**Background**

Laboratories cool condensers, lasers and small reactors with tap water, which is wasteful and never colder than the main. They need a compact recirculating chiller: a bench unit that pumps cold liquid through the user's apparatus and takes it back. It stands between other instruments, often under a wall shelf.

**Goals**

- Remove at least 350 W with the liquid at 0 °C and the room at 25 °C.
- Reach -10 °C and hold the set temperature within ±2 °C.
- Hold at least 2.5 L, with a top opening of at least 100 × 70 mm for filling and wiping out.
- Pass at least 3 L/min of water through 3 m of hose.
- Let both hoses leave in any direction.
- Empty by gravity on the bench, without tilting.
- Let laboratory staff clean dust from the air side without exposing live parts.

**Constraints**

- At most 260 mm wide, 600 mm deep and 700 mm high, everything included except the hoses and the loose cord.
- At most 35 kg dry, for a two-person lift.
- Stable when full on a 10° slope.
- Hose connections for 3/8 in (9.5 mm) bore hose, which must survive a 100 N sideways pull.
- 110 V, 60 Hz, NEMA 5-15 outlet; at most 7 A running, since outlets are shared.
- No opening into the cabinet that admits a 12 mm test finger. Spills on top must not reach mains parts.
- Liquids: water and water-glycol mixtures.
- 1,000 units a year. A middle-priced instrument: cost matters, but not ahead of service life.
- The maker has a general fabrication shop for sheet, tube, bar and welded work, with finishing and electrical assembly. It buys castings, mouldings, extrusions, pressings, rubber, foam, refrigeration and electrical goods from trade suppliers.

**Design reasoning**

**What the brief asks of the cold side**

1. *Design point.* I size for 400 W at 0 °C, above the 350 W asked, and choose materials for -15 °C. The pump and the tank walls add about 40 W, so the evaporator must take up 440 W.

2. *Compressor, not thermoelectric modules.* With a hot side near 50 °C, modules return perhaps 0.4 W of cooling per watt. 350 W would then need 875 W, or 8 A at 110 V, and the limit is 7 A. A 420 W hermetic compressor on R404A does it. Running currents are 4.8 A for the compressor, 0.3 A for the fan, 0.31 A for the pump and 0.06 A for controls: 5.5 A.

3. *Coil in the liquid, not round the tank.* The tank is 127 × 279 mm inside and filled to 96 mm. Its wetted walls and floor offer about 0.11 m². At 275 W/m²K and 10 K that is 310 W, too little. An immersed coil of 9.5 mm copper tube, 5.4 m long in two layers, gives π × 0.0095 × 5.4 = 0.16 m² and 440 W. It is nickel plated against the coolant. Two acetal combs space its turns, and their tops mark the fill level, 12 mm above the coil.

**Fitting it into 260 mm of bench**

4. *Stacked, not side by side.* The insulated tank is 169 mm wide and the compressor 150 mm: 319 mm abreast. In line, compressor, tank, and fan with condenser need about 184 + 321 + 180 = 685 mm. Both break the limits. So compressor, fan and condenser stand on the base, a shelf at 240 mm carries pump and electrics, and the tank lies on top.

5. *Gravity feeds the pump.* A magnetic-drive pump has no shaft seal to leak, but it cannot prime itself. The tank floor is 138 mm above its axis. The drain cock lies 14 mm below the pump's inlet, and a hose feeds it from a tee there.

6. *Sides that are the frame.* Each side is 1.2 mm steel with returns folded round the corners, to which the end panels screw. A separate frame would add pieces and width. Posts and fan bracket carry the shelf, so the sides can come off for service.

**Getting 860 W out through the front**

7. *Three rows of tube.* Coil and compressor give 440 + 420 = 860 W. Seventy-five aluminium fins at 2 mm pitch have 1.9 m² and pass an estimated 36 W/K, so the refrigerant condenses 860/36 = 24 K above the room, at 49 °C and about 23 bar. With two rows, at about 28 W/K, it would be 31 K, and in a room of 32 °C about 30 bar, past the 28 bar cut-out.

8. *Air path.* A 140 mm fan draws air through the front grille. A shroud with 3 mm round the blades closes the space behind the fins. Vents are 9 mm square, below the 12 mm finger. The intake grille comes off by itself for brushing the fins, and the condenser stands between the hand and the wiring.

9. *Capillary, not an expansion valve.* The load is nearly fixed, so 1.3 m of 1 mm bore tube will do. It is soldered along the suction line, which subcools the liquid.

**Hoses that get pulled**

10. *Swivelling nozzles.* A fixed elbow would suit one direction only. Each acetal nozzle turns in an O-ring (2 mm cord in a 1.6 mm gap, 20% squeeze) under a screwed collar. A 100 N pull at the tip acts 41.8 mm above the flange. The shank, 10.5 mm outside and 6 mm bore, has a section modulus of 101.5 mm³: 100 × 41.8/101.5 = 41 MPa, against about 65 MPa for acetal.

11. *Port and deck.* At the deck the lever is 62 mm, and the port's M16 root has about 220 mm³: 28 MPa in glass-filled PP, good for about 80 MPa. A 2 mm plate spot welded under the 1 mm deck spreads the load.

12. *Brackets to the bench.* A sideways pull of 100 N at the nozzles, 625 mm up, turns the chiller with 62.5 Nm, and its 33 kg when full resist with only 33 × 9.81 × 0.085 = 27.5 Nm. Two 3 mm steel brackets under the rear panel's lowest screws take the other 35 Nm. The one on the side that lifts is 68 + 85 = 153 mm from the feet on which the chiller tips, so it carries 35/0.153 = 229 N. With the bench screw 11 mm away, its 20 mm wide bend sees 229 × 11/30 = 84 MPa, against at least 140 MPa for the steel. The brackets' slots are open to the rear: two 5 mm screws, to be supplied but not in the parts list yet, go into the bench first, 136 mm apart and with their heads 6 mm up, and the chiller is pushed back under them. Nobody has to reach behind it. At a friction of 0.5 the rubber feet hold 160 N against sliding out again.

**Keeping water from the mains**

13. *Drawn deck.* Its rim laps 8 mm over the end panels, and its drawn corners have no seams. Folded corners would need welding and grinding.

14. *Drip tray and box.* The shelf has 20 mm rims and a drain tube through the base. Strip, relay and switches sit in a box behind the front panel. A slow 10 A fuse and the main switch are in the live conductor, and the fuse also protects the thinnest mains wire.

15. *Insulation.* 20 mm of closed-cell foam passes about 2 W/m²K. Over 0.14 m² and 35 K that is 10 W.

**Making 1,000 a year**

- Panels, shelf, posts and brackets: punched or laser cut, most of them then folded. Painted outside, galvanised inside. Holes stay clear of bends; threads are clinched in.
- Tank: 304 sheet, laser cut, folded, TIG welded and passivated, with turned fittings.
- Deck: drawn, then pierced, so that the rim holes stay true.
- Refrigerant tubes: soft copper, CNC bent, with straights to clamp and 11 mm brazed laps.
- Fins: stamped with collars that set their pitch.
- Port and collar: injection moulded, 2,000 of each, with draft.
- Nozzle: turned from rod and bent hot with its collar on, which saves a third mould.
- Foam: sawn or die cut.
- Bought: pressed deck and fins, moulded ports and collars, compressor, fan, pump, drier, pressure switch, controller, relay, switches, cock, hoses, clamps, seals, feet and fasteners.

**Order of assembly**

1. Press in nuts and studs, paint the panels, fit the feet.
2. Lace and expand the condenser and braze its bends. Fit it with fan and compressor.
3. Braze the lower tubes; fit posts, shelf, box and stand.
4. Weld and passivate the tank, braze in the coil, insulate. Set it on the open chassis and braze the last two joints.
5. Leak test, evacuate, charge, pinch off.
6. Fit electrics, pump and hoses, then sides and deck.
7. Fit the rear panel with its cord, the bench brackets, the wired front panel, the grilles, and the nozzles with their collars.
8. Test earth, insulation, flow and cooling; add the lid.

**Check against the brief**

- 350 W at 0 °C: 400 W calculated; to be tested, with the capillary's length tuned.
- -10 °C: to be tested.
- ±2 °C: to be tested. Three litres of half glycol store about 11 kJ/K, so 200 W warm them 1 K a minute while the compressor waits out its restart delay. At 350 W, plus 40 W from pump and walls, the 4 K band lasts under 2 minutes; the delay must be shorter, or a hot-gas bypass be added.
- 2.5 L: met, 3 L. Opening: met, 120 × 80 mm, though the walls, 6 to 8 mm behind the coil, are hard to wipe; a brush for them must be found.
- 3 L/min: about 4 L/min estimated; to be tested.
- Hoses in any direction: met, though a hose led forward hangs over the lid. 3/8 in hose: met by 9.5 mm barbs. 100 N: the nozzle's shank and the port's root see 41 and 28 MPa, without the notches at the shank's sharp corner and in the thread. That corner needs a radius, and both sums must then count the notches; the nozzle's flange, the collar's thread, the port's lock nut, the deck and the drain cock's barb are to be tested.
- Gravity drain: met, but a film stays on the flat tank floor and up to 20 ml in the pump.
- Cleaning: met; with the intake grille off, only gaps of up to 5 mm lead past the condenser.
- Size: met, within 260 × 600 × 700 mm. 238 mm wide over the cock and the deck's screw heads, 527 mm deep over gland and fuse cap, 625 mm high over the nozzles.
- Mass: met at an estimated 30 kg of 35 kg, though my own aim was 27 kg. The large condenser and coil account for part of the excess.
- 10° slope: the feet bear 85 mm from the middle, so the centre of mass may lie 85/tan 10° = 480 mm up. I estimate tipping near 15°; to be tested. The high tank is the price of the narrow footprint. Standing loose, the chiller can be tipped sideways by a snagged hose: at 33 kg full, 33 × 9.81 × 85/625 = 44 N at the nozzles is enough, well below the 100 N they must survive. Two brackets at the rear therefore hold it to the bench. They stand the 100 N by calculation, at 84 MPa; to be tested with that pull. Where the bench can't be drilled, the risk stays open: loose feet would have to bear 193 mm out, past the 130 mm allowed, so a bench clamp must be designed.
- NEMA 5-15 outlet: met by the cord's plug. 110 V, 60 Hz: the parts are 115 V types; their orders must also specify 60 Hz. 7 A: 5.5 A expected; to be tested. Starting takes about 28 A for under a second.
- Test finger: met, 9 mm. Spills: to be tested; the deck sheds them over the front panel's controller, switches and fuse holder, which need seals.
- Liquids: met by 304, nickel, PP, acetal, EPDM and silicone.
- Cost: not costed; to be done before release. Service life: not shown; it needs the makers' figures for compressor, pump and fan.

Three weak spots remain. No level switch protects the pump from running dry; one must be added. The compressor's and pressure switch's terminals lie outside the box, under the shelf, and only the compressor's have a cover; the pressure switch's rely on fully insulated push-ons and need one too. In a 32 °C room the pressure comes to about 26 bar, close to the cut-out, and higher while warm liquid is being cooled down; whether the switch then trips is to be tested, and if so the condenser needs more air.

design.py (build123d, millimetres) builds the pieces and their assembly, and ends with product, the parts list, where each made piece names the folder of its shop programs. Its other words: bodies: what moves as one, the first standing still; joins: how the copies of a body hold; joints: a tree, each at 0 in the pose drawn; holds_by: the pair that keeps a setting, or hand, or load; loose: taken away before the rest moves; order: each copy with the way it comes from, and how far; show: about six seconds of the product at work; yearly: how many are made in a year; spec: the ratings, loads, sizes and flows of such a product; harnesses: wires and cables with their ends, holds and runs, cut to length; fills: oil, gas, sand, potting or vacuum in a vessel, not drawn. Part 1 of 3:

FILE: design.py
"""Benchtop recirculating chiller: 3 L, 400 W at 0 C, 110 V. The rear, with the cord, faces -y."""
from functools import partial
from math import cos, pi, radians, tan

from build123d import *


UP = (Align.CENTER, Align.CENTER, Align.MIN)
X, Y, Z = Vector(1, 0, 0), Vector(0, 1, 0), Vector(0, 0, 1)
BOTH = (-1, 1)

# Cabinet
WIDTH, DEPTH, HEIGHT, CORNER_R = 212, 488, 559, 12
FOOT_D, FOOT_H, FOOT_X, FOOT_Y = 24, 20, 76, 215
PANEL_W, PANEL_SCREW_X, PANEL_SCREW_Z = 155, 68, (28, 403, 528)
HATCH_W, HATCH_Y, HATCH_TOP, SEAM = 300, -10, 296, 0.8  # opening for the side grille
VENT, VENT_PITCH = 9, 12.8
REAR_VENTS, SIDE_VENTS = (10, 19, 179), (21, 19, 162)  # columns, rows, height of the middle
INTAKE_VENTS, INTAKE_PITCH, INTAKE_TOP, INTAKE_SCREW_Z = (11, 18, 131), 11, 250, (28, 228)
FRONT_SCREW_Z, PANEL_TOP = (275, 528), 553  # the deck's rim laps both end panels and sheds spills outside them
LABEL, LABEL_R, REAR_LABEL_AT, SIDE_LABEL_AT = (56, 38, 0.2), 2, (34, 519), (197, 518)
SHEET, BASE_T, STAINLESS, FOOT_WEB = 1.2, 1.5, 1, 8  # thicknesses
LIP, EDGE_LIP, TRAY_H, RELIEF = 17, 9, 20, 1.5  # flanges
RETURN_X, LIP_END_Y, HATCH_LIP_Z = 61, 218, (50, 275)  # where the flanges end
LIP_SCREW_X, SIDE_SCREW_Y, HATCH_PIN_Y = 94, (-205, -175, 155, 212), 100  # fixings from below
LIP_STUD_X, CLINCH = 96, {3: (4.2, 6.3, 1.5), 4: (5.4, 7.9, 2)}  # clinch nuts' hole, body and height
CLEAR, HOLE_PLAY, BEND_PLAY = {3: 4, 4: 5}, 0.5, 0.8  # room for two bends of +-0.3 and their paint
SHELF_Z = 240
SHELF_W, SHELF_STUD_H, SHELF_SLOT = 160, 12, 5
POST_W, POST_T, POST_Y, POST_FOOT, FOOT_HOLE = 40, 2, -188, 18, 11.5  # under the shelf's rear end
DRIP_AT, DRIP_D, DRIP_BORE = Vector(-62, -231, 0), 10, 7  # leads water off the shelf and out through the base
SIDE_X, END_Y = WIDTH / 2, DEPTH / 2
SKIRT_Z, FLOOR_Z, SHELF_TOP, TOP_Z = FOOT_H - SHEET, FOOT_H + BASE_T, SHELF_Z + SHEET, HEIGHT - STAINLESS
GLAND_AT, GLAND_D, CORD_D = Vector(40, -END_Y - SHEET, 38), 20, 8
BENCH_BRACKET, BENCH_GAP, BENCH_SLOT = (20, 34, 24, 3), 2, (6, 10)  # width, height, reach and thickness; height over the bench; slot's width and start

# Deck and lid
RIM_H, RIM_R, RIM_PLAY, RIM_SCREW_Y, RIM_SCREW_Z = 14, 2, 0.1, 180, 549.5
LID, LID_Y, LID_R = (140, 100, 2), -66, 4
OPENING, LOCATOR_H = (120, 80), 9  # under the lid
HANDLE_SPAN, HANDLE_H, HANDLE_T = 96, 24, 8
BOW_T, LEG_W, HORN_X, HORN_Z = 4, 10, 56, 11
HANDLE_TAP, HANDLE_DRILL = 7, 10  # depths

# Ports and nozzles, for 100 N across the barb; heights are from the port's seat
PORT_X, PORT_Y, PORT_AF, PORT_HEX_H = 44, -146, 22, 4
PORT_LABEL, PORT_LABEL_Y = (18, 20, 0.2), -180
CAP_D, CAP_TOP, COLLAR_BORE = 24, 23, 10.8
NOZZLE_D, NOZZLE_BORE, SHANK_D = 9.5, 6, 10.5  # barb for 3/8 in hose
KNEE_Z, KNEE_ANGLE, KNEE_R, SPOUT_L, BARB_L, SWIVEL = 43, 35, 16, 23, 17, 15
PORT_THREAD, CAP_THREAD, FINE_PITCH = 16, 18, 1.5
PORT_THREAD_L, PORT_TAIL, PORT_TOP = 12, 36, 18
O_CORD, O_SEAT_D, O_SEAT_H = 2, 12.7, 2.8  # squeezed by 20%
PORT_SEAL, PORT_PLATE = (16, 22, 1.5), (124, 30, 2)  # washer on the deck, stiffener under it
PORT_Z = HEIGHT + 0.8 * PORT_SEAL[2]  # the nut squeezes the washer by 20%
STEM_Z, NOZZLE_FLANGE, NOZZLE_PLAY = 8, (15, 2), 0.3
CAP_CEILING = PORT_TOP + NOZZLE_FLANGE[1] + NOZZLE_PLAY
KNEE = Pos(0, 0, KNEE_Z) * Rot(0, KNEE_ANGLE, 0)

# Tank, in which 3 L stand at the fill mark, 12 over the coil; it sits on box and stand, and the deck closes on its gasket
TANK_W, TANK_L, TANK_H, TANK_Y, FILL_H = 127, 279, 127, 30, 96
TANK_R, TANK_LIP, FOAM, GASKET_W, GASKET_GAP = 3, 12, 20, 10, 4
BOSS_D, SPIGOT_D, STUB_L, BUSH_L = 16, 13, 41, FOAM
WELL_D, WELL_H, WELL_BORE, WELL_DEPTH, WELL_BOSS = 9, 30, 6.8, 26, 10
PROBE_D, PROBE_THREAD, PROBE_PITCH, PROBE_THREAD_L, WELL_TAP, PROBE_HEAD = 6, 8, 1.25, 7, 9, 15
STAND_AT, STAND_W, STAND_SEAT, STAND_STUD_X, STAND_WINDOW = Vector(-15, -72, SHELF_TOP), 100, 50, 38, 36
TANK_TOP = TOP_Z - GASKET_GAP
TANK_Z = TANK_TOP - TANK_H - STAINLESS
TANK_OUT_W, TANK_OUT_L, FOAM_H = TANK_W + 2 * STAINLESS, TANK_L + 2 * STAINLESS, TANK_H - STAINLESS
STUB_Z, SEAT_Z, JET_Z, JET_Y = TANK_Z - STUB_L, TANK_Z - FOAM, TANK_Z + 13.5, 0

# Pump and hoses: 4 L/min pass the nozzles and 3 m of outside hose, warm by 1.5 K, and come back along the coil as a jet of 1 m/s
PUMP_AT, PUMP_AXIS_H, PUMP_D, PUMP_L, PUMP_FOOT_Y = Vector(-22, -23, SHELF_TOP), 48, 76, 140, 75
PUMP_HEAD = Plane(Pos(0, 0, PUMP_AXIS_H) * Rot(0, 60, 0))
INLET_L, OUTLET_L, OUTLET_OFFSET, TEE_ARM = 42, 62, -22, 30
PUMP_IN, PUMP_OUT = Vector(0, -INLET_L, PUMP_AXIS_H), PUMP_HEAD.from_local_coords((OUTLET_OFFSET, 0, OUTLET_L))
PUMP_HOLES = [Vector(43 * i, PUMP_FOOT_Y + 20 * j, 0) for i in BOTH for j in BOTH]
BARB_D, BARB_BORE, HOSE_D, HOSE_FOAM_D = 13, 9, 19, 29
HOSE_R, HOSE_LAP, HOSE_RUN_Z, OUTLET_REACH = 50, 20, 362, 68
RETURN_TUBE, RETURN_R, RETURN_TOP = (BARB_D, 2), 20, 487
FEED_AT, WELL_AT = (PUMP_AT.X, -97), (-15, 95)
TEE_AT = Vector(*FEED_AT, SHELF_TOP + PUMP_AXIS_H)
COCK = Plane((SIDE_X, -180, 275), Y, X)  # lower than the pump's inlet, so tank, hoses and pump drain through it
COCK_FLATS, COCK_H, COCK_PLUG_D, COCK_SPOUT = 14, 16, 12, Vector(0, -32, 10)

# Refrigerant tubes (outside, wall), each of which laps into the next size
LINE, WIDE_LINE, COIL_TUBE, CAPILLARY = (6.35, 0.75), (8, 0.75), (9.5, 0.7), (2, 0.5)
LAP, BRAZE_PLAY, PINCH_L, SLEEVE_D, TAIL_SLEEVE_D = 11, 0.1, 12, 20, 27.5
SUCTION_R, COIL_R, CAPILLARY_R = 16, 20, 15
DRIER_D, DRIER_L, DRIER_CLIP_H, DRIER_CLIP_T, BRANCH, CUT_OUT_L = 19, 90, 35, 0.8, Vector(-24, 0, 62), 53
POST_X = SHELF_W / 2 - POST_T
DRIER_AT = Vector(POST_X - DRIER_CLIP_T - DRIER_D / 2, -205, 112)

# Compressor, with its stubs at (y, z); its grommets float on the sleeves and under the washers
COMPRESSOR_AT, SHELL, MOUNTS = Vector(-12, -85, FLOOR_Z), (150, 180, 165), (70, 170)
GROMMET_H, GROMMET_WAIST, MOUNT_H, MOUNT_T, SPACER_D, WASHER_T, MOUNT_PLAY = 20, 16, 12, 3, 9, 1.6, 1.5
STUB_END_X, SUCTION_AT, DISCHARGE_AT, CHARGE_AT = 71, (-135, 140), (-45, 105), (-35, 140)
SPACER_H = GROMMET_H + MOUNT_PLAY
# Its terminals lie under a cover, between the starter and a cord grip; heights are from the cover's middle
COVER_AT, COVER_W, COVER_DEPTH, COVER_T = Plane(COMPRESSOR_AT + (-10, -95, 100), X, -Y), 60, 25, 2
STARTER, STARTER_Z, STARTER_TAP, CORD_GRIP, GRIP_BORE, TERMINAL_OFFSET = (40, 12), -21, 9, (16, 6, 18), 7.5, 11
GRIP_Z = (COVER_W - CORD_GRIP[1]) / 2

# Condenser: three rows in 1.9 m2 of fins give 36 W/K to 170 m3/h of air, so the coil's 440 W
# and the compressor's 420 W condense at 49 C and 23 bar in a room of 25 C
FIN_T, FIN_PITCH, FINS, FIN_DEPTH = 0.15, 2, 75, 65
TIERS, TUBE_PITCH, STAGGER, EXPANSION = 8, 25, 30, 0.08
CONDENSER_Y, LOW_TUBE_Z, SHROUD_Y, PLATE_END_Y = 204, 37, 148, 240
PLATE_LIP, PLATE_FOOT, PLATE_FOOT_Y, EAR_H = 17, 40, 184, 140
PLATE_STUD_X, PLATE_SCREW_Y, EAR_STUD_Z = 84.5, (171, 193), 60
FIN_X, LINE_R, ROW_GAP = FINS * FIN_PITCH / 2, TUBE_PITCH / 2, TUBE_PITCH * cos(radians(STAGGER))
TUBES = [(CONDENSER_Y - (-1) ** tier * row * ROW_GAP, LOW_TUBE_Z + tier * TUBE_PITCH + abs(row) * LINE_R)
         for tier in reversed(range(TIERS)) for row in (-1, 0, 1)]  # as the refrigerant passes them, from the top down
HAIRPINS, FIN_H, FAN_Z, TUBE_END_X = len(TUBES) // 2, (2 * TIERS + 1) * LINE_R, (LOW_TUBE_Z + TUBES[0][1]) / 2, FIN_X + 7
HAIRPIN_LEG, RETURN_LEG = TUBE_END_X + FIN_X + 4, LAP + 1
PLATE_TOP = FAN_Z + FIN_H / 2 - SHEET

# Fan
BLADES, BLADE_D, MOTOR_D, MOTOR_BACK_Y, MOTOR_HOLES = 5, 140, 82, 57, 50
BRACKET_W, BRACKET_T, BRACKET_FOOT, BRACKET_SCREW = 80, 2, 32, (28, -18)
SPRING_WASHER_T = 0.5

# Evaporator: an inner and an outer layer, 5.4 m and 0.16 m2 wetted. In half glycol at 0 C, 275 W/m2K and 10 K
# give 440 W: the rated 400, and 40 for pump and walls
COIL_X, COIL_Y, LAYER_GAP, COIL_PITCH, COIL_TURNS, COIL_LOW = 53, 127, 18, 14, 5, 23
TAIL_Z, REDUCER_HEAD, STAY_W, STAY_T, STAY_FOOT = 335, 3, 14, 3, 6
INNER_X, COIL_LEVELS = COIL_X - LAYER_GAP, [COIL_LOW + k * COIL_PITCH for k in range(COIL_TURNS)]
COIL_OUT, STAYS = (COIL_X, 20), [Pos(LAYER_GAP / 2 - COIL_X, 60), Pos(0, LAYER_GAP / 2 - COIL_Y) * Rot(0, 0, 90)]

# Electrics, in a box behind the front panel, away from hoses and vents
BOX_W, BOX_Y, BOX_DEPTH, ROOF_DEPTH, BOX_STUD_X = 150, 122, 112, 119, 40
CONTROLLER_CUT, CONTROLLER_L, CONTROLLER_Z = (71, 29), 65, 380
ROCKER_CUT, ROCKER_L, ROCKER_X, SWITCH_Z = (13, 19.2), 17, (-15, 15, 45), 335  # mains, pump, cooling
FUSE_X, FUSE_D, FUSE_L = -45, 12, 32
PAINT_PLAY, NUT_H, PLUG_AT = 0.2, 5, Vector(175, 260, 10)
WALL_Y, CHEEK_X, FRONT_Y = BOX_Y + SHEET, BOX_W / 2 - SHEET, END_Y + SHEET
STRIP_AT, RELAY_AT, EARTH_BAR_AT = BLOCKS = [Plane((0, WALL_Y, 325), X, Y), Plane((30, WALL_Y, 268), X, Y), Plane((-CHEEK_X, 185, 285), Z, X)]
STRIP, RELAY, EARTH_BAR = (48, 20, 6), (32, 40, 1), (28, 11, 3)  # depth, height, rows of four tabs
TAB_PITCH, FIXING_SPAN, FIXING_T, FIXING_D = (12, 8), 64, 2, 4.5
TAB, SMALL_TAB = (6.3, 0.8, 8), (4.8, 0.8, 6)  # IEC 61210 tabs for push-on terminals
SWITCH_TAB_PITCH, LUG_TAB_PITCH, LUG_H, LUG_T = 7, 14, 10, TAB[1]
SOCKETS = [(-18, (20.7, 15.4, 8)), (20, (16.4, 11.4, 6))]  # x and size of the controller's sockets, for 4-way plugs of 5.08 and 3.81 pitch

# What guards and holds the wires
MOTOR_LEAD_D, LOOM_D, LOOM_HOLE_D, ENTRY_Y, HIGH_LOOM_Z = 6.3, 10, 20, 136, 378
LOOM_X, CORD_X, LOOM_Y, LOOM_Z, SADDLE_BOSS = -52, -64, (-150, -55, 40), 221, 10  # side by side under the shelf, 18 over the compressor
LOOM_HOLES = [Plane((-40, ENTRY_Y, SHELF_Z), X, Z), *[Plane((-i * LOOM_X, BOX_Y, HIGH_LOOM_Z), X, Y) for i in BOTH],
              Plane((-48, STAND_AT.Y, HIGH_LOOM_Z), X, Y)]  # in shelf, box and stand
CORD_ENTRY, FAN_ENTRY, PUMP_ENTRY = Plane((CORD_X, ENTRY_Y, SHELF_TOP)), Plane((-17, ENTRY_Y, SHELF_TOP)), Plane((LOOM_X, WALL_Y, 353), X, Y)
BUSHING_HOLE_D, LEAD_BOSS_D, JACKET_L, CORD_JACKET_L = 14, 10, 22, 28  # the jackets reach this far into the box
FAN_LEAD, PUMP_LEAD = Vector(FAN_ENTRY.origin.X, MOTOR_BACK_Y + 7.7, 170), Vector(LOOM_X, 70, 322)  # where they leave their motors
TIE_HOLE_D, TIE_MOUNT = 4, (9, 9, 4.5)

# Places of screws and studs
FEET = [Vector(i * FOOT_X, j * FOOT_Y, FOOT_H) for i in BOTH for j in BOTH]
MOUNT_AT = [COMPRESSOR_AT + (i * MOUNTS[0] / 2, j * MOUNTS[1] / 2, 0) for j in BOTH for i in BOTH]
SIDE_SCREWS = [Vector(i * LIP_SCREW_X, y, FOOT_H) for i in BOTH for y in SIDE_SCREW_Y]
GRILLE_SCREWS = [Vector(i * LIP_SCREW_X, HATCH_Y + j * HATCH_PIN_Y, FOOT_H) for i in BOTH for j in BOTH]
CONDENSER_SCREWS = [Vector(i * PLATE_STUD_X, y, FOOT_H) for i in BOTH for y in PLATE_SCREW_Y]
BRACKET_SCREWS = [Vector(i * BRACKET_SCREW[0], MOTOR_BACK_Y + BRACKET_SCREW[1], FOOT_H) for i in BOTH]
SHROUD_STUDS = [Vector(i * PLATE_STUD_X, SHROUD_Y, FAN_Z + j * EAR_STUD_Z) for i in BOTH for j in BOTH]
MOTOR_SCREWS = [Vector(i * MOTOR_HOLES / 2, MOTOR_BACK_Y - BRACKET_T, FAN_Z + j * MOTOR_HOLES / 2) for i in BOTH for j in BOTH]
SHELF_STUDS = [Vector(i * PANEL_SCREW_X, END_Y, SHELF_Z + SHELF_STUD_H) for i in BOTH]
POST_STUDS = [Vector(i * (SHELF_W / 2 - FOOT_HOLE), POST_Y, FOOT_H) for i in BOTH]
HEAD_STUDS = [Vector(p.X, p.Y, SHELF_Z) for p in POST_STUDS] + [Vector(0, MOTOR_BACK_Y - FOOT_HOLE, SHELF_Z)]
DRIER_STUD = Plane((POST_X, POST_Y, DRIER_AT.Z + DRIER_CLIP_H), z_dir=-X)
STAND_STUDS = [STAND_AT + (i * STAND_STUD_X, FOOT_HOLE, 0) for i in BOTH]
BOX_STUDS = [Vector(i * BOX_STUD_X, BOX_Y + SHEET - FOOT_HOLE, SHELF_TOP) for i in BOTH]
UNIT_STUDS = [PUMP_AT + p for p in PUMP_HOLES] + STAND_STUDS + BOX_STUDS
BLOCK_STUDS = [Plane(at.location * Pos(i * FIXING_SPAN / 2, 0)) for at in BLOCKS for i in BOTH]
PANEL_SCREWS = [Vector(i * PANEL_SCREW_X, j * END_Y, z)
                for j, heights in ((-1, PANEL_SCREW_Z), (1, FRONT_SCREW_Z), (1, INTAKE_SCREW_Z)) for z in heights for i in BOTH]
SADDLES = [Vector((LOOM_X + CORD_X) / 2, y, SHELF_Z) for y in LOOM_Y]

# Push-in tie mounts, with the way of the wires and of the mount; one of the cord's takes the left post's spare hole
BOX_TIES = {"entry": Plane((LOOM_HOLES[0].origin.X, WALL_Y, 268), Z, Y), "wall left": Plane((-15, WALL_Y, 293), X, Y),
            "wall right": Plane((48, WALL_Y, 293), X, Y), "plug tie": Plane((CHEEK_X, 205, 282), Z, -X),
            "earth tie": Plane((-CHEEK_X, 165, 350), Z, X), "probe tie": Plane((CHEEK_X, 192, 358), Y, -X),
            "drip loop": Plane((8, BOX_Y, 358), X, -Y)}
STAND_TIES = {"stand left": Plane((-48, STAND_AT.Y + SHEET, 348), Z, Y), "stand right": Plane((22, STAND_AT.Y + SHEET, 322), X, Y)}
BRACKET_TIES = {"fan tie": Plane((FAN_LEAD.X, MOTOR_BACK_Y, 182), Z, Y),
                **{name: Plane((-34, MOTOR_BACK_Y - BRACKET_T, z), Z, -Y) for name, z in (("bracket top", 180), ("bracket foot", 85))}}
TIES = BOX_TIES | STAND_TIES
LONG_TIES = BRACKET_TIES | {"post": Plane((-POST_X, POST_Y, DRIER_STUD.origin.Z), Z, X), "floor": Plane((-20, -207, FLOOR_Z), X, Z)}

# Earth studs, with the way of the lug and of the stud; their seats are bare metal, and the rear one lies under the label
EARTHS = {"Base-1": Plane((-60, 45, FOOT_H), -X, Z), "Port plate-1": Plane((0, PORT_Y, TOP_Z), -Y, -Z),
          "Front panel-1": Plane((-30, FRONT_Y, 290), X, -Y), "Rear panel-1": Plane((REAR_LABEL_AT[0], -END_Y - SHEET, REAR_LABEL_AT[1]), -Z, Y),
          "Left side-1": Plane((-LIP_STUD_X, HATCH_Y, HATCH_TOP), Y, Z), "Side grille-1": Plane((-LIP_STUD_X, HATCH_Y, HATCH_TOP - SEAM), Y, -Z),
          "Right side-1": Plane((LIP_STUD_X, HATCH_Y, HATCH_TOP), Y, Z), "Side grille-2": Plane((LIP_STUD_X, HATCH_Y, HATCH_TOP - SEAM), Y, -Z)}
# The cord's earth lies under a nut of its own; the lead to the earth bar follows under a second
CORD_STUD = Plane((LOOM_X, BOX_Y, 325), -Z, Y)
CORD_LUGS = [CORD_STUD.offset(SHEET + k * (LUG_T + NUT_H)) for k in (0, 1)]
# A clip on the front panel takes the pull of the service loop off the switches' terminals
LOOM_CLIP_T, LOOM_CLIP_REACH = 1.2, 13
LOOM_CLIP = Plane((LOOM_CLIP_REACH, END_Y, 285), X, -Y)

# Routes of tubes and hoses, corner to corner; the lines keep about 6 clear of panels and their edges
SOCKET_X, HAIRPIN_X, LOOP_X, RISER_X, TURN_X = STUB_END_X - LAP, TUBE_END_X - LAP, 86, 92, 100
LOOP_Y, LOOP_Z, LIQUID_TOP, CLIP_INSET = 60, 60, 218, 60
SUCTION_Z, CHARGE_TOP, FLOOR_RUN = 280, 205, [(78, 110), (52, -168)]
DISCHARGE_ROUTE = [(SOCKET_X, *DISCHARGE_AT), (LOOP_X, *DISCHARGE_AT), (LOOP_X, DISCHARGE_AT[0], LOOP_Z), (LOOP_X, LOOP_Y, LOOP_Z),
                   (LOOP_X, LOOP_Y, TUBES[0][1]), (LOOP_X, HATCH_Y + HATCH_W / 2, TUBES[0][1]), (TURN_X, *TUBES[0]), (HAIRPIN_X, *TUBES[0])]
LIQUID_ROUTE = [(HAIRPIN_X, *TUBES[-1]), (TURN_X, *TUBES[-1]), *[(*p, LOW_TUBE_Z) for p in FLOOR_RUN], (*FLOOR_RUN[1], LIQUID_TOP),
                (DRIER_AT.X, DRIER_AT.Y, LIQUID_TOP), DRIER_AT + Z * (DRIER_L - LAP)]
LIQUID_RUN = (Vector(FLOOR_RUN[0]) - FLOOR_RUN[1]).normalized()
CLIP = Plane(Vector(*FLOOR_RUN[1], FOOT_H) + LIQUID_RUN * CLIP_INSET, x_dir=LIQUID_RUN, z_dir=Z)
SUCTION_ROUTE = [(SOCKET_X, *SUCTION_AT), (RISER_X, *SUCTION_AT), (RISER_X, SUCTION_AT[0], SUCTION_Z), (*COIL_OUT, SUCTION_Z), (*COIL_OUT, TAIL_Z + LAP)]
TAIL_SLEEVE_Z = SUCTION_Z + SUCTION_R + 2
SLEEVE_ROUTE = [Vector(SUCTION_ROUTE[1]) + Z * 1.5 * SUCTION_R, *SUCTION_ROUTE[2:4], (*COIL_OUT, TAIL_SLEEVE_Z)]
CHARGE_ROUTE = [(SOCKET_X, *CHARGE_AT), (LOOP_X, *CHARGE_AT), (LOOP_X, CHARGE_AT[0], CHARGE_TOP)]

# The capillary's 1.3 m of 1 mm bore pass 17 kg/h from 23 bar, which take up 440 W. Its hank is tied to the post;
# from there it is soldered along the suction line, which carries it and subcools the liquid
HANK, HANK_PITCH, HANK_BENDS = [(DRIER_AT.Y, 45), (-150, 45), (-150, 108), (DRIER_AT.Y, 108)], 2.6, 14
HANK_ROUTE = [Vector(DRIER_AT.X + (k + 1) // 2 * HANK_PITCH / 2, *HANK[k % 4]) for k in range(HANK_BENDS)]
SUCTION_RUN = (Vector(SUCTION_ROUTE[3]) - SUCTION_ROUTE[2]).normalized()
BESIDE = Z.cross(SUCTION_RUN) * (WIDE_LINE[0] + CAPILLARY[0] + BRAZE_PLAY) / 2
COIL_IN = (INNER_X, COIL_OUT[1] + BESIDE.Y - (LAYER_GAP + BESIDE.X) * SUCTION_RUN.Y / SUCTION_RUN.X)
CAPILLARY_ROUTE = [DRIER_AT + Z * 1.5 * LAP, *HANK_ROUTE, (HANK_ROUTE[-1].X, HANK[1][0], SUCTION_AT[1] - LAP),
                   BESIDE + SUCTION_ROUTE[1] + Z * SUCTION_R, BESIDE + SUCTION_ROUTE[2], (*COIL_IN, SUCTION_Z), (*COIL_IN, TAIL_Z + 2 * LAP)]
TIE_Z = (66, 87)


def coil_turn(x, start, rear, end, level):
    """A level turn; start, rear and end count the layers that lie outside it there."""
    corners = ((x, 1, start), (x, -1, rear), (-x, -1, rear), (-x, 1, end))
    return [(x, TANK_Y + j * (COIL_Y - n * LAYER_GAP), TANK_Z + STAINLESS + level) for x, j, n in corners]


# The inner layer climbs and the outer one falls, each at the front end
*LOWER, HIGHEST = COIL_LEVELS
WINDING = sum([*[coil_turn(INNER_X, 2, 1, 2, z) for z in LOWER], coil_turn(INNER_X, 2, 1, 1, HIGHEST),
               coil_turn(COIL_X, 1, 0, 0, HIGHEST), *[coil_turn(COIL_X, 0, 0, 0, z) for z in LOWER[::-1]]], [])[1:-3]
COIL_ROUTE = [(*COIL_IN, TAIL_Z), (*COIL_IN, WINDING[0][2]), *WINDING, (*COIL_OUT, WINDING[0][2]), (*COIL_OUT, TAIL_Z)]
INLET, OUTLET, ON_PORT, ON_TEE = PUMP_AT + PUMP_IN, PUMP_AT + PUMP_OUT, PORT_Z - PORT_TAIL + HOSE_LAP, TEE_ARM - HOSE_LAP
RETURN_ROUTE = [(-PORT_X, PORT_Y, RETURN_TOP), (-PORT_X, PORT_Y, JET_Z), (-PORT_X, JET_Y, JET_Z)]
FEED_HOSE = [TEE_AT + Z * ON_TEE, (*FEED_AT, STUB_Z + HOSE_LAP)]
INLET_HOSE = [TEE_AT + Y * ON_TEE, INLET + Y * HOSE_LAP]
OUTLET_HOSE = [OUTLET - PUMP_HEAD.z_dir * HOSE_LAP, OUTLET + PUMP_HEAD.z_dir * OUTLET_REACH, (PORT_X, PORT_Y, HOSE_RUN_Z), (PORT_X, PORT_Y, ON_PORT)]
RETURN_HOSE = [(-PORT_X, PORT_Y, ON_PORT), (-PORT_X, PORT_Y, RETURN_TOP - HOSE_LAP)]
DRAIN_HOSE = [TEE_AT - Y * ON_TEE, (TEE_AT.X, COCK.origin.Y, TEE_AT.Z), COCK.origin - X * (PORT_TAIL + 10), COCK.origin - X * (PORT_TAIL - HOSE_LAP)]


# ---- Features that several pieces share; most work on the part being built

def facing(point, way):
    return Plane(point, z_dir=way).location


def flange(at, out, up, length, height, t=SHEET, r=None, relief=RELIEF):
    """Right-angle flange with bend reliefs; `at` is the middle of its outside corner."""
    r = r or t
    plane, reach = Plane(at, x_dir=out, z_dir=out.cross(up)), r + 1.5 * t
    with BuildSketch(plane) as gap:
        Rectangle(reach, t, align=(Align.MAX, Align.MIN))
    extrude(gap.sketch, length / 2 + relief, both=True, mode=Mode.SUBTRACT)
    with BuildSketch(plane) as section:
        Polygon((-reach, 0), (0, 0), (0, height), (-t, height), (-t, t), (-reach, t), align=None)
        fillet(section.vertices().sort_by_distance((0, 0))[0], r + t)
        fillet(section.vertices().sort_by_distance((-t, t))[0], r)
    extrude(section.sketch, length / 2, both=True)


def tray(width, length, height, t):
    Box(width, length, t, align=UP)
    for out, reach, span in ((X, width, length), (-X, width, length), (Y, length, width), (-Y, length, width)):
        flange(out * reach / 2, out, Z, span - 5 * t, height, t, relief=2.5 * t)


def upright(foot, way, width, top, t, flanges):
    """A standing strip, folded one way at its foot and at its head."""
    with Locations(Plane(foot, way, Z)):
        Box(t, width, top - foot.Z, align=(Align.MIN, Align.CENTER, Align.MIN))
    for z, out, length in zip((foot.Z, top), (-Z, Z), flanges):
        flange((foot.X, foot.Y, z), out, way, width, length, t)


def pierce(points, way, d, t=SHEET):
    """Holes that enter a sheet at the points."""
    with Locations([facing(p, way) for p in points]):
        Cylinder(d / 2, t + 1, align=UP, mode=Mode.SUBTRACT)


def pierce_under(seats, d, t=SHEET):
    """Holes for parts that stand on a sheet at these planes."""
    for seat in seats:
        pierce([seat.origin], -seat.z_dir, d, t)


def tabs(tips, pitch, count=2, size=TAB):
    """Tabs that stand face to face, their tips on a plane."""
    with Locations(tips), GridLocations(0, pitch, 1, count):
        Box(*size, align=(Align.CENTER, Align.CENTER, Align.MAX))


def vents(plane, columns, rows, z, pitch=VENT_PITCH):
    """A field of square holes; three are left out at each corner."""
    with Locations([plane.location * Pos((i - (columns - 1) / 2) * pitch, z + (j - (rows - 1) / 2) * pitch)
                    for i in range(columns) for j in range(rows)
                    if (min(i, columns - 1 - i), min(j, rows - 1 - j)) not in ((0, 0), (0, 2), (2, 0))]):
        Box(VENT, VENT, 4 * SHEET, mode=Mode.SUBTRACT)


def turned(profile, place=Location(), mode=Mode.ADD):
    """A profile of (radius, height) revolved about the z axis of a place."""
    with BuildPart() as body:
        with BuildSketch(Plane.XZ):
            Polygon(*profile, align=None)
        revolve()
    add(place * body.part, mode=mode)


def hexagon(across_flats, height):
    with BuildSketch() as outline:
        RegularPolygon(across_flats / 2, 6, major_radius=False)
    extrude(outline.sketch, height)


def barb(tip, d=BARB_D, way=1):
    """Profile of two hose ridges, from the tip onward."""
    return [(d / 2 + r, tip + way * z) for r, z in ((-0.4, 0), (0.5, 5), (0, 5.5), (0.5, 10), (0, 10.5))]


def piped(route, r, d, wall, origin=None):
    """A tube along a route, with the route's start as the origin."""
    points = [Vector(p) - Vector(origin or route[0]) for p in route]
    with BuildLine() as path:
        FilletPolyline(*points, radius=r) if len(points) > 2 else Line(*points)
    with BuildSketch(Plane(points[0], z_dir=points[1] - points[0])) as section:
        Circle(d / 2)
        Circle(d / 2 - wall, mode=Mode.SUBTRACT)
    sweep(section.sketch, path.wire())


def ends(route, inset):
    """Places on a route's two end straights, facing inward."""
    ways = [(Vector(a), (Vector(b) - Vector(a)).normalized()) for a, b in (route[:2], route[:-3:-1])]
    return [facing(end + way * inset, way) for end, way in ways]


def round_piece(profile):
    with BuildPart() as piece:
        turned(profile)
    return piece.part


def ring(bore, d, height):
    return round_piece([(bore / 2, 0), (d / 2, 0), (d / 2, height), (bore / 2, height)])


def tube(route, r, size):
    with BuildPart() as piece:
        piped(route, r, *size)
    return piece.part


def u_tube(leg, d, wall):
    with BuildPart() as piece:
        with BuildLine():
            Line((leg, -LINE_R), (0, -LINE_R))
            ThreePointArc((0, -LINE_R), (-LINE_R, 0), (0, LINE_R))
            Line((0, LINE_R), (leg, LINE_R))
        with BuildSketch(Plane((leg, -LINE_R, 0), z_dir=X)):
            Circle(d / 2)
            Circle(d / 2 - wall, mode=Mode.SUBTRACT)
        sweep()
    return piece.part


# ---- Cabinet

def make_base():
    half_w, half_l = SIDE_X - SHEET - BEND_PLAY, END_Y - SHEET - BEND_PLAY
    with BuildPart() as base:
        with BuildSketch(Plane.XY.offset(FOOT_H)):
            Rectangle(2 * half_w, DEPTH - 2 * CORNER_R)
            Rectangle(WIDTH - 2 * CORNER_R, 2 * half_l)
        extrude(amount=BASE_T)
        for i in BOTH:
            flange((i * half_w, 0, FOOT_H), X * i, Z, DEPTH - 2 * CORNER_R, TRAY_H, BASE_T)
        pierce(FEET + SIDE_SCREWS + GRILLE_SCREWS, Z, CLINCH[4][0], BASE_T)
        pierce(BRACKET_SCREWS + CONDENSER_SCREWS + [CLIP.origin], Z, CLEAR[4], BASE_T)
        pierce(POST_STUDS + [EARTHS["Base-1"].origin], Z, 4, BASE_T)
        pierce([DRIP_AT + Z * FOOT_H], Z, DRIP_D + HOLE_PLAY, BASE_T)
        pierce(MOUNT_AT, -Z, 6, BASE_T)
        pierce_under([LONG_TIES["floor"]], TIE_HOLE_D, BASE_T)
    return base.part


def side_panel():
    low, high = HATCH_LIP_Z
    with BuildPart() as side:
        with BuildSketch(Plane.XY.offset(SKIRT_Z)):
            RectangleRounded(WIDTH, DEPTH, CORNER_R)
            offset(amount=-SHEET, mode=Mode.SUBTRACT)
            split(bisect_by=Plane.YZ.offset(RETURN_X))
        extrude(amount=TOP_Z - 2.5 * SHEET - SKIRT_Z)
        with Locations((SIDE_X, HATCH_Y, 0)):
            Box(LIP, HATCH_W, HATCH_TOP, align=UP, mode=Mode.SUBTRACT)
        flange((SIDE_X, 0, TOP_Z), Z, -X, 2 * LIP_END_Y, LIP)
        flange((SIDE_X, HATCH_Y, HATCH_TOP), -Z, -X, HATCH_W - 2 * RELIEF, LIP)
        for j in BOTH:
            edge = HATCH_Y + j * HATCH_W / 2
            flange((SIDE_X, edge, (low + high) / 2), -Y * j, -X, high - low, EDGE_LIP)
            flange((SIDE_X, (edge + j * LIP_END_Y) / 2, SKIRT_Z), -Z, -X, LIP_END_Y - abs(edge), LIP)
            pierce([(LIP_STUD_X, HATCH_Y + j * HATCH_PIN_Y, HATCH_TOP)], Z, 4 + HOLE_PLAY)
            pierce([p for p in PANEL_SCREWS if p.Y * j > 0], -Y * j, CLINCH[4][0])
            pierce([(SIDE_X, j * RIM_SCREW_Y, RIM_SCREW_Z)], -X, CLINCH[3][0])
        pierce(SIDE_SCREWS, -Z, CLEAR[4])
        pierce(SHELF_STUDS, -Y, 4)
        pierce([EARTHS["Right side-1"].origin], Z, 4)
    return side.part


def make_right_side():
    with BuildPart() as side:
        add(side_panel())
        with Locations(COCK):  # keys the drain cock's flats
            Box(COCK_FLATS + HOLE_PLAY, PORT_THREAD + HOLE_PLAY, 4 * SHEET, mode=Mode.SUBTRACT)
    return side.part


def make_left_side():
    return mirror(side_panel(), Plane.YZ)


def make_side_grille():
    """Lies flush in the side. When a spanner slackens its two screws, it sinks off its pins, rests on the heads and pulls out."""
    (low, high), width, top = HATCH_LIP_Z, HATCH_W - 2 * SEAM, HATCH_TOP - SEAM
    with BuildPart() as grille:
        with BuildSketch(Plane.YZ):
            with Locations((0, (SKIRT_Z + top) / 2)):
                Rectangle(width, top - SKIRT_Z)
        extrude(amount=-SHEET)
        for j, z in ((-1, SKIRT_Z), (1, top)):
            flange((0, j * width / 2, (low + high) / 2), Y * j, -X, high - low, EDGE_LIP)
            flange((0, 0, z), Z * j, -X, width, LIP)
        with Locations([(-LIP, j * HATCH_PIN_Y, SKIRT_Z) for j in BOTH]):  # open slots
            Box(2 * (LIP + LIP_SCREW_X - SIDE_X) + CLEAR[4], CLEAR[4], 4 * SHEET, mode=Mode.SUBTRACT)
        pierce([(LIP_STUD_X - SIDE_X, j * HATCH_PIN_Y, top) for j in (-1, 0, 1)], -Z, 4)  # pins and earth stud
        vents(Plane.YZ, *SIDE_VENTS)
    return grille.part


def end_panel(bottom, top, screw_heights):
    with Locations((0, (bottom + top) / 2)):
        Rectangle(PANEL_W, top - bottom)
    with Locations([(i * PANEL_SCREW_X, z) for i in BOTH for z in screw_heights]):
        Circle(CLEAR[4] / 2, mode=Mode.SUBTRACT)


def make_rear_panel():
    with BuildPart() as panel:
        with BuildSketch(Plane.XZ):
            end_panel(SKIRT_Z, PANEL_TOP, PANEL_SCREW_Z)
            with Locations((GLAND_AT.X, GLAND_AT.Z)):
                Circle((GLAND_D + HOLE_PLAY) / 2, mode=Mode.SUBTRACT)  # M20 gland
        extrude(amount=SHEET)
        pierce([EARTHS["Rear panel-1"].origin + Y * END_Y], Y, 4)
        vents(Plane.XZ, *REAR_VENTS)
    return panel.part


def make_front_panel():
    with BuildPart() as panel:
        with BuildSketch(Plane.XZ):
            end_panel(INTAKE_TOP + SEAM, PANEL_TOP, FRONT_SCREW_Z)
            with Locations((0, CONTROLLER_Z)):
                Rectangle(*[size + PAINT_PLAY for size in CONTROLLER_CUT], mode=Mode.SUBTRACT)  # standard 71 x 29 instrument cut-out
            with Locations([(x, SWITCH_Z) for x in ROCKER_X]):
                Rectangle(*[size + PAINT_PLAY for size in ROCKER_CUT], mode=Mode.SUBTRACT)
        extrude(amount=-SHEET)
        pierce([(FUSE_X, 0, SWITCH_Z)], Y, FUSE_D + HOLE_PLAY)
        pierce([(at.origin.X, 0, at.origin.Z) for at in (EARTHS["Front panel-1"], LOOM_CLIP)], Y, 4)
    return panel.part


def make_intake_grille():  # comes off by itself for brushing the fins
    with BuildPart() as grille:
        with BuildSketch(Plane.XZ):
            end_panel(SKIRT_Z, INTAKE_TOP, INTAKE_SCREW_Z)
        extrude(amount=-SHEET)
        vents(Plane.XZ, *INTAKE_VENTS, INTAKE_PITCH)
    return grille.part


def make_bench_bracket():
    """Its open slot slides under the head of a screw in the bench, which keeps a snagged hose from tipping the chiller."""
    (width, height, reach, t), (slot_w, slot_start) = BENCH_BRACKET, BENCH_SLOT
    with BuildPart() as bracket:
        Box(width, t, height, align=(Align.CENTER, Align.MAX, Align.MIN))
        flange((0, 0, 0), -Z, -Y, width, reach, t)
        pierce([(0, 0, PANEL_SCREW_Z[0] - BENCH_GAP)], -Y, CLEAR[4], t)
        with Locations((0, -slot_start, 0)):
            Box(slot_w, reach, 3 * t, align=(Align.CENTER, Align.MAX, Align.CENTER), mode=Mode.SUBTRACT)
    return bracket.part


def make_shelf():
    """Stands on posts and fan bracket, and is the drip tray of the wet bay. Studs in the sides slide into its front slots; its rear end is free."""
    with BuildPart() as pan:
        tray(SHELF_W, DEPTH - 2 * (SHEET + BEND_PLAY), TRAY_H, SHEET)
    with BuildPart() as shelf:
        add(Pos(0, BEND_PLAY) * pan.part)
        with Locations([(i * SHELF_W / 2, END_Y - SHEET, SHELF_STUD_H) for i in BOTH]):
            Box(SHELF_W - 2 * PANEL_SCREW_X + SHELF_SLOT, 22, SHELF_SLOT, mode=Mode.SUBTRACT)
        for points, d in ((UNIT_STUDS + HEAD_STUDS + SADDLES, 4), ([DRIP_AT], DRIP_D), ([LOOM_HOLES[0].origin], LOOM_HOLE_D),
                          ([CORD_ENTRY.origin, FAN_ENTRY.origin], BUSHING_HOLE_D)):
            pierce([(p.X, p.Y, 0) for p in points], Z, d)
    return shelf.part


def make_post():
    height = SHELF_Z - FLOOR_Z
    with BuildPart() as post:
        upright(Vector(), -X, POST_W, height, POST_T, (POST_FOOT, POST_FOOT))
        pierce([(-FOOT_HOLE, 0, z) for z in (0, height - POST_T)], Z, CLEAR[4], POST_T)
        pierce([(0, 0, DRIER_STUD.origin.Z - FLOOR_Z)], -X, 4, POST_T)
    return post.part


def make_tank_stand():
    with BuildPart() as stand:
        upright(STAND_AT, Y, STAND_W, SEAT_Z, SHEET, (POST_FOOT, STAND_SEAT))
        pierce(STAND_STUDS, Z, CLEAR[4])
        pierce([(TEE_AT.X, STAND_AT.Y, TEE_AT.Z)], Y, STAND_WINDOW)
        pierce([LOOM_HOLES[3].origin], Y, LOOM_HOLE_D)
        pierce_under(STAND_TIES.values(), TIE_HOLE_D)
    return stand.part


def make_electrical_box():
    """Back wall, cheeks and roof; the front panel shuts it. The roof bears on the cheeks and is the tank's front seat."""
    height, corner, middle, notch = SEAT_Z - SHELF_TOP, 2.5 * SHEET, (SEAT_Z + SHELF_TOP) / 2, 14
    with BuildPart() as box:
        with Locations((0, BOX_Y + SHEET / 2, middle)):
            Box(BOX_W, SHEET, height)
        flange((0, BOX_Y, SEAT_Z), Z, Y, BOX_W - 2 * corner, ROOF_DEPTH, relief=corner)
        flange((0, BOX_Y + SHEET, SHELF_TOP), -Z, -Y, BOX_W - 2 * corner, POST_FOOT, relief=corner)
        with Locations((0, BOX_Y + (ROOF_DEPTH + notch) / 2, SEAT_Z - SHEET / 2)):
            Box(BOX_W, ROOF_DEPTH - notch, SHEET)
        for i in BOTH:
            flange((i * BOX_W / 2, BOX_Y, middle), X * i, Y, height - 2 * corner, BOX_DEPTH, relief=corner)
            with Locations((i * (BOX_W - SHEET) / 2, BOX_Y + (BOX_DEPTH + notch) / 2, middle)):
                Box(SHEET, BOX_DEPTH - notch, height / 2 - SHEET - 0.3, align=UP)
        pierce(BOX_STUDS, Z, CLEAR[4])
        pierce_under(BLOCK_STUDS + CORD_LUGS[:1], 4)
        pierce_under(BOX_TIES.values(), TIE_HOLE_D)
        pierce_under([PUMP_ENTRY], BUSHING_HOLE_D)
        pierce([hole.origin for hole in LOOM_HOLES[1:3]], Y, LOOM_HOLE_D)
    return box.part


def make_label(size=LABEL):
    with BuildPart() as label:
        with BuildSketch():
            RectangleRounded(*size[:2], LABEL_R)
        extrude(amount=size[2])
    return label.part


def make_port_label():
    return make_label(PORT_LABEL)


# ---- Deck, lid and ports

def deck_form(skin, depth):
    """The room inside the deck, grown by a skin; its ceiling is at z = 0. The sides are set to its width."""
    grown = RIM_PLAY + skin
    with BuildPart() as form:
        with BuildSketch(Plane.XY.offset(skin)):
            RectangleRounded(WIDTH + 2 * grown, DEPTH + 2 * (SHEET + BEND_PLAY + skin), CORNER_R + grown)
        extrude(amount=-depth)
        fillet(form.edges().group_by(Axis.Z)[-1], RIM_R + skin)
    return form.part


def make_deck():
    with BuildPart() as deck:
        add(deck_form(STAINLESS, RIM_H))
        add(deck_form(0, RIM_H), mode=Mode.SUBTRACT)
        with BuildSketch(Pos(0, LID_Y)):
            RectangleRounded(*OPENING, LID_R / 2)
        extrude(amount=STAINLESS, mode=Mode.SUBTRACT)
        for i in BOTH:
            pierce([(i * PORT_X, PORT_Y, 0)], Z, PORT_THREAD + HOLE_PLAY)
            pierce([(i * SIDE_X, j * RIM_SCREW_Y, RIM_SCREW_Z - TOP_Z) for j in BOTH], X * i, CLEAR[3])
    return deck.part


def make_port_plate():  # spreads a push on the nozzles over the thin deck
    with BuildPart() as plate:
        with BuildSketch():
            RectangleRounded(*PORT_PLATE[:2], LID_R)
        extrude(amount=PORT_PLATE[2])
        with GridLocations(2 * PORT_X, 0, 2, 1):
            Hole((PORT_THREAD + HOLE_PLAY) / 2)
        Hole(2)  # earth stud
    return plate.part


def make_lid():
    with BuildPart() as lid:
        with BuildSketch():
            RectangleRounded(*LID[:2], LID_R)
        extrude(amount=LID[2])
        with GridLocations(HANDLE_SPAN, 0, 2, 1):
            Hole(CLEAR[4] / 2)
    return lid.part


def make_lid_pan():  # centres the lid in the opening
    with BuildPart() as pan:
        tray(OPENING[0] - 2 * BEND_PLAY, OPENING[1] - 2 * BEND_PLAY, LOCATOR_H, STAINLESS)
        with GridLocations(HANDLE_SPAN, 0, 2, 1):
            Hole(CLEAR[4] / 2)
    return pan.part


def handle_outline():
    inner, outer = (HANDLE_SPAN - LEG_W) / 2, (HANDLE_SPAN + LEG_W) / 2
    spring, horn = (inner - 5, HORN_Z + 3), (HORN_X - 1, HORN_Z + 2)
    with BuildSketch() as outline:
        with BuildLine():
            RadiusArc(spring, (inner, 9), 8)
            Polyline((inner, 9), (inner, 0), (outer, 0), (outer, 5))
            TangentArc((outer, 5), (HORN_X, HORN_Z), tangent=(0, 1))
            Line((HORN_X, HORN_Z), horn)
            mirror(about=Plane.YZ)
            for (x, z), crown in ((spring, HANDLE_H - BOW_T), (horn, HANDLE_H)):
                ThreePointArc((-x, z), (0, crown), (x, z))
        make_face()
    return outline.face()


def make_handle():
    with BuildPart() as handle:
        extrude(Plane.XZ * handle_outline(), HANDLE_T / 2, both=True)
        for i in BOTH:  # M4
            turned([(0, 0), (2, 0), (2, HANDLE_TAP), (1.65, HANDLE_TAP), (1.65, HANDLE_DRILL), (0, HANDLE_DRILL + 1)],
                   Pos(i * HANDLE_SPAN / 2, 0), Mode.SUBTRACT)
    return handle.part


def port_bore():
    seat, stem = PORT_TOP - O_SEAT_H, (NOZZLE_D + NOZZLE_PLAY) / 2
    return [(O_SEAT_D / 2, PORT_TOP), (O_SEAT_D / 2, seat), (stem + 0.05, seat), (stem - 0.06, PORT_HEX_H), (BARB_BORE / 2 - 0.1, -PORT_TAIL)]


def make_port():
    """Bulkhead body: M18 x 1.5 for the collar, O-ring seat, M16 x 1.5 for the lock nut, barb for 13 mm hose."""
    tail, neck = PORT_THREAD / 2, CAP_THREAD / 2
    with BuildPart() as port:
        hexagon(PORT_AF, PORT_HEX_H)
        Cylinder(CAP_D / 2, PORT_HEX_H, align=UP, mode=Mode.INTERSECT)
        with BuildSketch(Plane.XZ):
            Rectangle(2 * CAP_D, PORT_HEX_H, align=(Align.CENTER, Align.MIN))
        extrude(amount=CAP_D, both=True, taper=0.6, mode=Mode.INTERSECT)  # draft from the parting line
        turned([(0, -PORT_TAIL), *barb(-PORT_TAIL), (BARB_D / 2, -PORT_THREAD_L - 1.5), (tail, -PORT_THREAD_L), (tail, 0),
                (neck, 0), (neck, PORT_TOP - 0.8), (neck - 0.8, PORT_TOP), (0, PORT_TOP)])
        turned([(0, PORT_TOP), *port_bore(), (0, -PORT_TAIL)], mode=Mode.SUBTRACT)
    return port.part


def collar_notches():  # teeth in the mould enter them and hold the collar while its core unscrews
    with BuildPart() as notches:
        with Locations((0, 0, PORT_HEX_H)), PolarLocations(CAP_THREAD / 2, 4, 45):
            Box(8, 2.5, 1, align=UP)
    return notches.part


def make_collar():
    """Seats on the port's hexagon and leaves the nozzle's flange free to turn."""
    with BuildPart() as collar:
        with BuildSketch(Plane.XY.offset(PORT_HEX_H)):
            Circle(CAP_D / 2 + 0.2)
        extrude(amount=CAP_TOP - PORT_HEX_H, taper=1)
        fillet(collar.edges().sort_by(Axis.Z)[-1], 1)
        Cylinder(CAP_THREAD / 2, CAP_CEILING, align=UP, mode=Mode.SUBTRACT)
        Hole(COLLAR_BORE / 2)
        add(collar_notches(), mode=Mode.SUBTRACT)
    return collar.part


FLANGE_TOP = PORT_TOP + NOZZLE_FLANGE[1]
STEM = [(NOZZLE_D / 2 - 0.4, STEM_Z), (NOZZLE_D / 2, STEM_Z + 1.2), (NOZZLE_D / 2, PORT_TOP), (NOZZLE_FLANGE[0] / 2, PORT_TOP), (NOZZLE_FLANGE[0] / 2, FLANGE_TOP)]
SPOUT = [(NOZZLE_D / 2, -BARB_L), *barb(0, NOZZLE_D, -1)[::-1]]
STRAIGHT_TIP = KNEE_Z + SPOUT_L + KNEE_R * (radians(KNEE_ANGLE) - 2 * tan(radians(KNEE_ANGLE / 2)))
NOZZLE_BLANK = [*STEM, (SHANK_D / 2, FLANGE_TOP), (SHANK_D / 2, STRAIGHT_TIP - BARB_L), *[(r, STRAIGHT_TIP + z) for r, z in SPOUT]]


def make_nozzle():
    """One piece, bent hot once its collar is on."""
    shank = [Z * FLANGE_TOP, KNEE.position, (KNEE * Pos(0, 0, SPOUT_L - BARB_L)).position]
    with BuildPart() as nozzle:
        add(bored(STEM, NOZZLE_BORE))
        piped(shank, KNEE_R, SHANK_D, (SHANK_D - NOZZLE_BORE) / 2, (0, 0, 0))
        add(KNEE * Pos(0, 0, SPOUT_L) * bored(SPOUT, NOZZLE_BORE))
    return nozzle.part


# ---- Tank

def floor_holes():
    return [(x, y - TANK_Y, 0) for x, y in (FEED_AT, WELL_AT, COIL_IN, COIL_OUT)]

def make_tank_trough():
    height = TANK_TOP - TANK_Z
    with BuildPart() as trough:
        Box(TANK_W, TANK_OUT_L, STAINLESS, align=UP)
        for j in BOTH:
            flange((0, j * TANK_OUT_L / 2, 0), Y * j, Z, TANK_W, height, STAINLESS, TANK_R)
            flange((0, j * TANK_L / 2, height), Z, Y * j, TANK_W, TANK_LIP, STAINLESS)
        pierce(floor_holes(), Z, SPIGOT_D + 0.2)
        pierce([(-PORT_X, -TANK_OUT_L / 2, JET_Z - TANK_Z)], Y, RETURN_TUBE[0] + 0.2)
    return trough.part


def make_tank_side():
    height = TANK_TOP - TANK_Z
    with BuildPart() as side:
        Box(STAINLESS, TANK_OUT_L, height, align=(Align.MIN, Align.CENTER, Align.MIN))
        fillet(side.edges().filter_by(Axis.X).group_by(Axis.Z)[0], TANK_R + STAINLESS)
        flange((0, 0, height), Z, X, TANK_OUT_L, TANK_LIP, STAINLESS)
    return side.part


def make_tank_gasket():
    """Foam tape 6 thick, drawn as it lies under the deck, which squeezes it by a third."""
    with BuildPart() as gasket:
        with BuildSketch():
            Rectangle(TANK_W + 2 * TANK_LIP, TANK_L + 2 * TANK_LIP)
            offset(amount=-GASKET_W, mode=Mode.SUBTRACT)
        extrude(amount=GASKET_GAP + 0.4)
    return gasket.part


def make_return_tube():
    return tube(RETURN_ROUTE, RETURN_R, RETURN_TUBE)


def boss(length):
    """Shoulder and spigot by which a fitting is welded into the tank's floor."""
    return [(BOSS_D / 2, -length), (BOSS_D / 2, 0), (SPIGOT_D / 2, 0), (SPIGOT_D / 2, STAINLESS)]


STUB = [*barb(-STUB_L), (BARB_D / 2, -3), *boss(3)]
BUSH = boss(BUSH_L)
WELL = [*boss(WELL_BOSS), (WELL_D / 2, STAINLESS), (WELL_D / 2, WELL_H - 1), (WELL_D / 2 - 1, WELL_H)]
REDUCER = [(COIL_TUBE[0] / 2, -REDUCER_HEAD), (COIL_TUBE[0] / 2, 0), (WIDE_LINE[0] / 2, 0), (WIDE_LINE[0] / 2, LAP - 0.5), (WIDE_LINE[0] / 2 - 0.5, LAP)]


def bored(profile, d):
    return round_piece([(d / 2, profile[0][1]), *profile, (d / 2, profile[-1][1])])


def make_hose_stub():
    return bored(STUB, BARB_BORE)


def make_coil_bush():
    return bored(BUSH, COIL_TUBE[0] + BRAZE_PLAY)


def make_reducer():
    return bored(REDUCER, CAPILLARY[0] + BRAZE_PLAY)


def make_sensor_well():
    r, tapped, step = WELL_BORE / 2, PROBE_THREAD / 2, WELL_TAP - WELL_BOSS  # M8 for the probe
    return round_piece([(r, step), (tapped, step), (tapped, -WELL_BOSS), *WELL, (0, WELL_H), (0, WELL_DEPTH + 0.6 * r), (r, WELL_DEPTH)])


def make_coil_stay():
    """A comb that is twisted in between the layers. It spaces the turns and stands on the floor; its top is the fill mark."""
    with BuildPart() as stay:
        with BuildSketch():
            with Locations((0, FILL_H)):
                Rectangle(STAY_FOOT, FILL_H, align=(Align.CENTER, Align.MAX))
                Rectangle(STAY_W, FILL_H - COIL_LOW + COIL_PITCH / 2, align=(Align.CENTER, Align.MAX))
            with Locations([(i * LAYER_GAP / 2, level) for i in BOTH for level in COIL_LEVELS]):
                Circle(COIL_TUBE[0] / 2 + 0.05, mode=Mode.SUBTRACT)
        extrude(amount=STAY_T)
    return stay.part


def slab(width, length):
    with BuildPart() as foam:
        Box(width, length, FOAM, align=UP)
    return foam.part


def make_floor_foam():
    """One of two plies."""
    with BuildPart() as ply:
        Box(TANK_OUT_W + 2 * FOAM, TANK_OUT_L + 2 * FOAM, FOAM / 2, align=UP)
        pierce(floor_holes(), Z, BOSS_D, FOAM)
    return ply.part


REAR_FOAM_HOLE, REAR_FOAM_HOLE_D = (-PORT_X, JET_Z - TANK_Z - FOAM_H / 2), RETURN_TUBE[0] + 1


def make_rear_foam():
    """One of two plies."""
    with BuildPart() as ply:
        Box(TANK_OUT_W, FOAM_H, FOAM / 2, align=UP)
        pierce([(*REAR_FOAM_HOLE, 0)], Z, REAR_FOAM_HOLE_D, FOAM)
    return ply.part


def make_side_foam():
    return slab(TANK_OUT_L + 2 * FOAM, FOAM_H)


def make_end_foam():
    return slab(TANK_OUT_W, FOAM_H)


# ---- Refrigerant circuit

def fin_holes():
    return [(y - CONDENSER_Y, z - FAN_Z) for y, z in TUBES]


def make_fin_stack():
    r = (WIDE_LINE[0] - EXPANSION) / 2
    with BuildPart() as stack:
        with Locations([(0, 0, k * FIN_PITCH) for k in range(FINS)]):
            Box(FIN_DEPTH, FIN_H, FIN_T, align=UP)
        with Locations(fin_holes()):
            Cylinder(r + FIN_T, FINS * FIN_PITCH, align=UP)
            Cylinder(r, FINS * FIN_PITCH, align=UP, mode=Mode.SUBTRACT)
    return stack.part
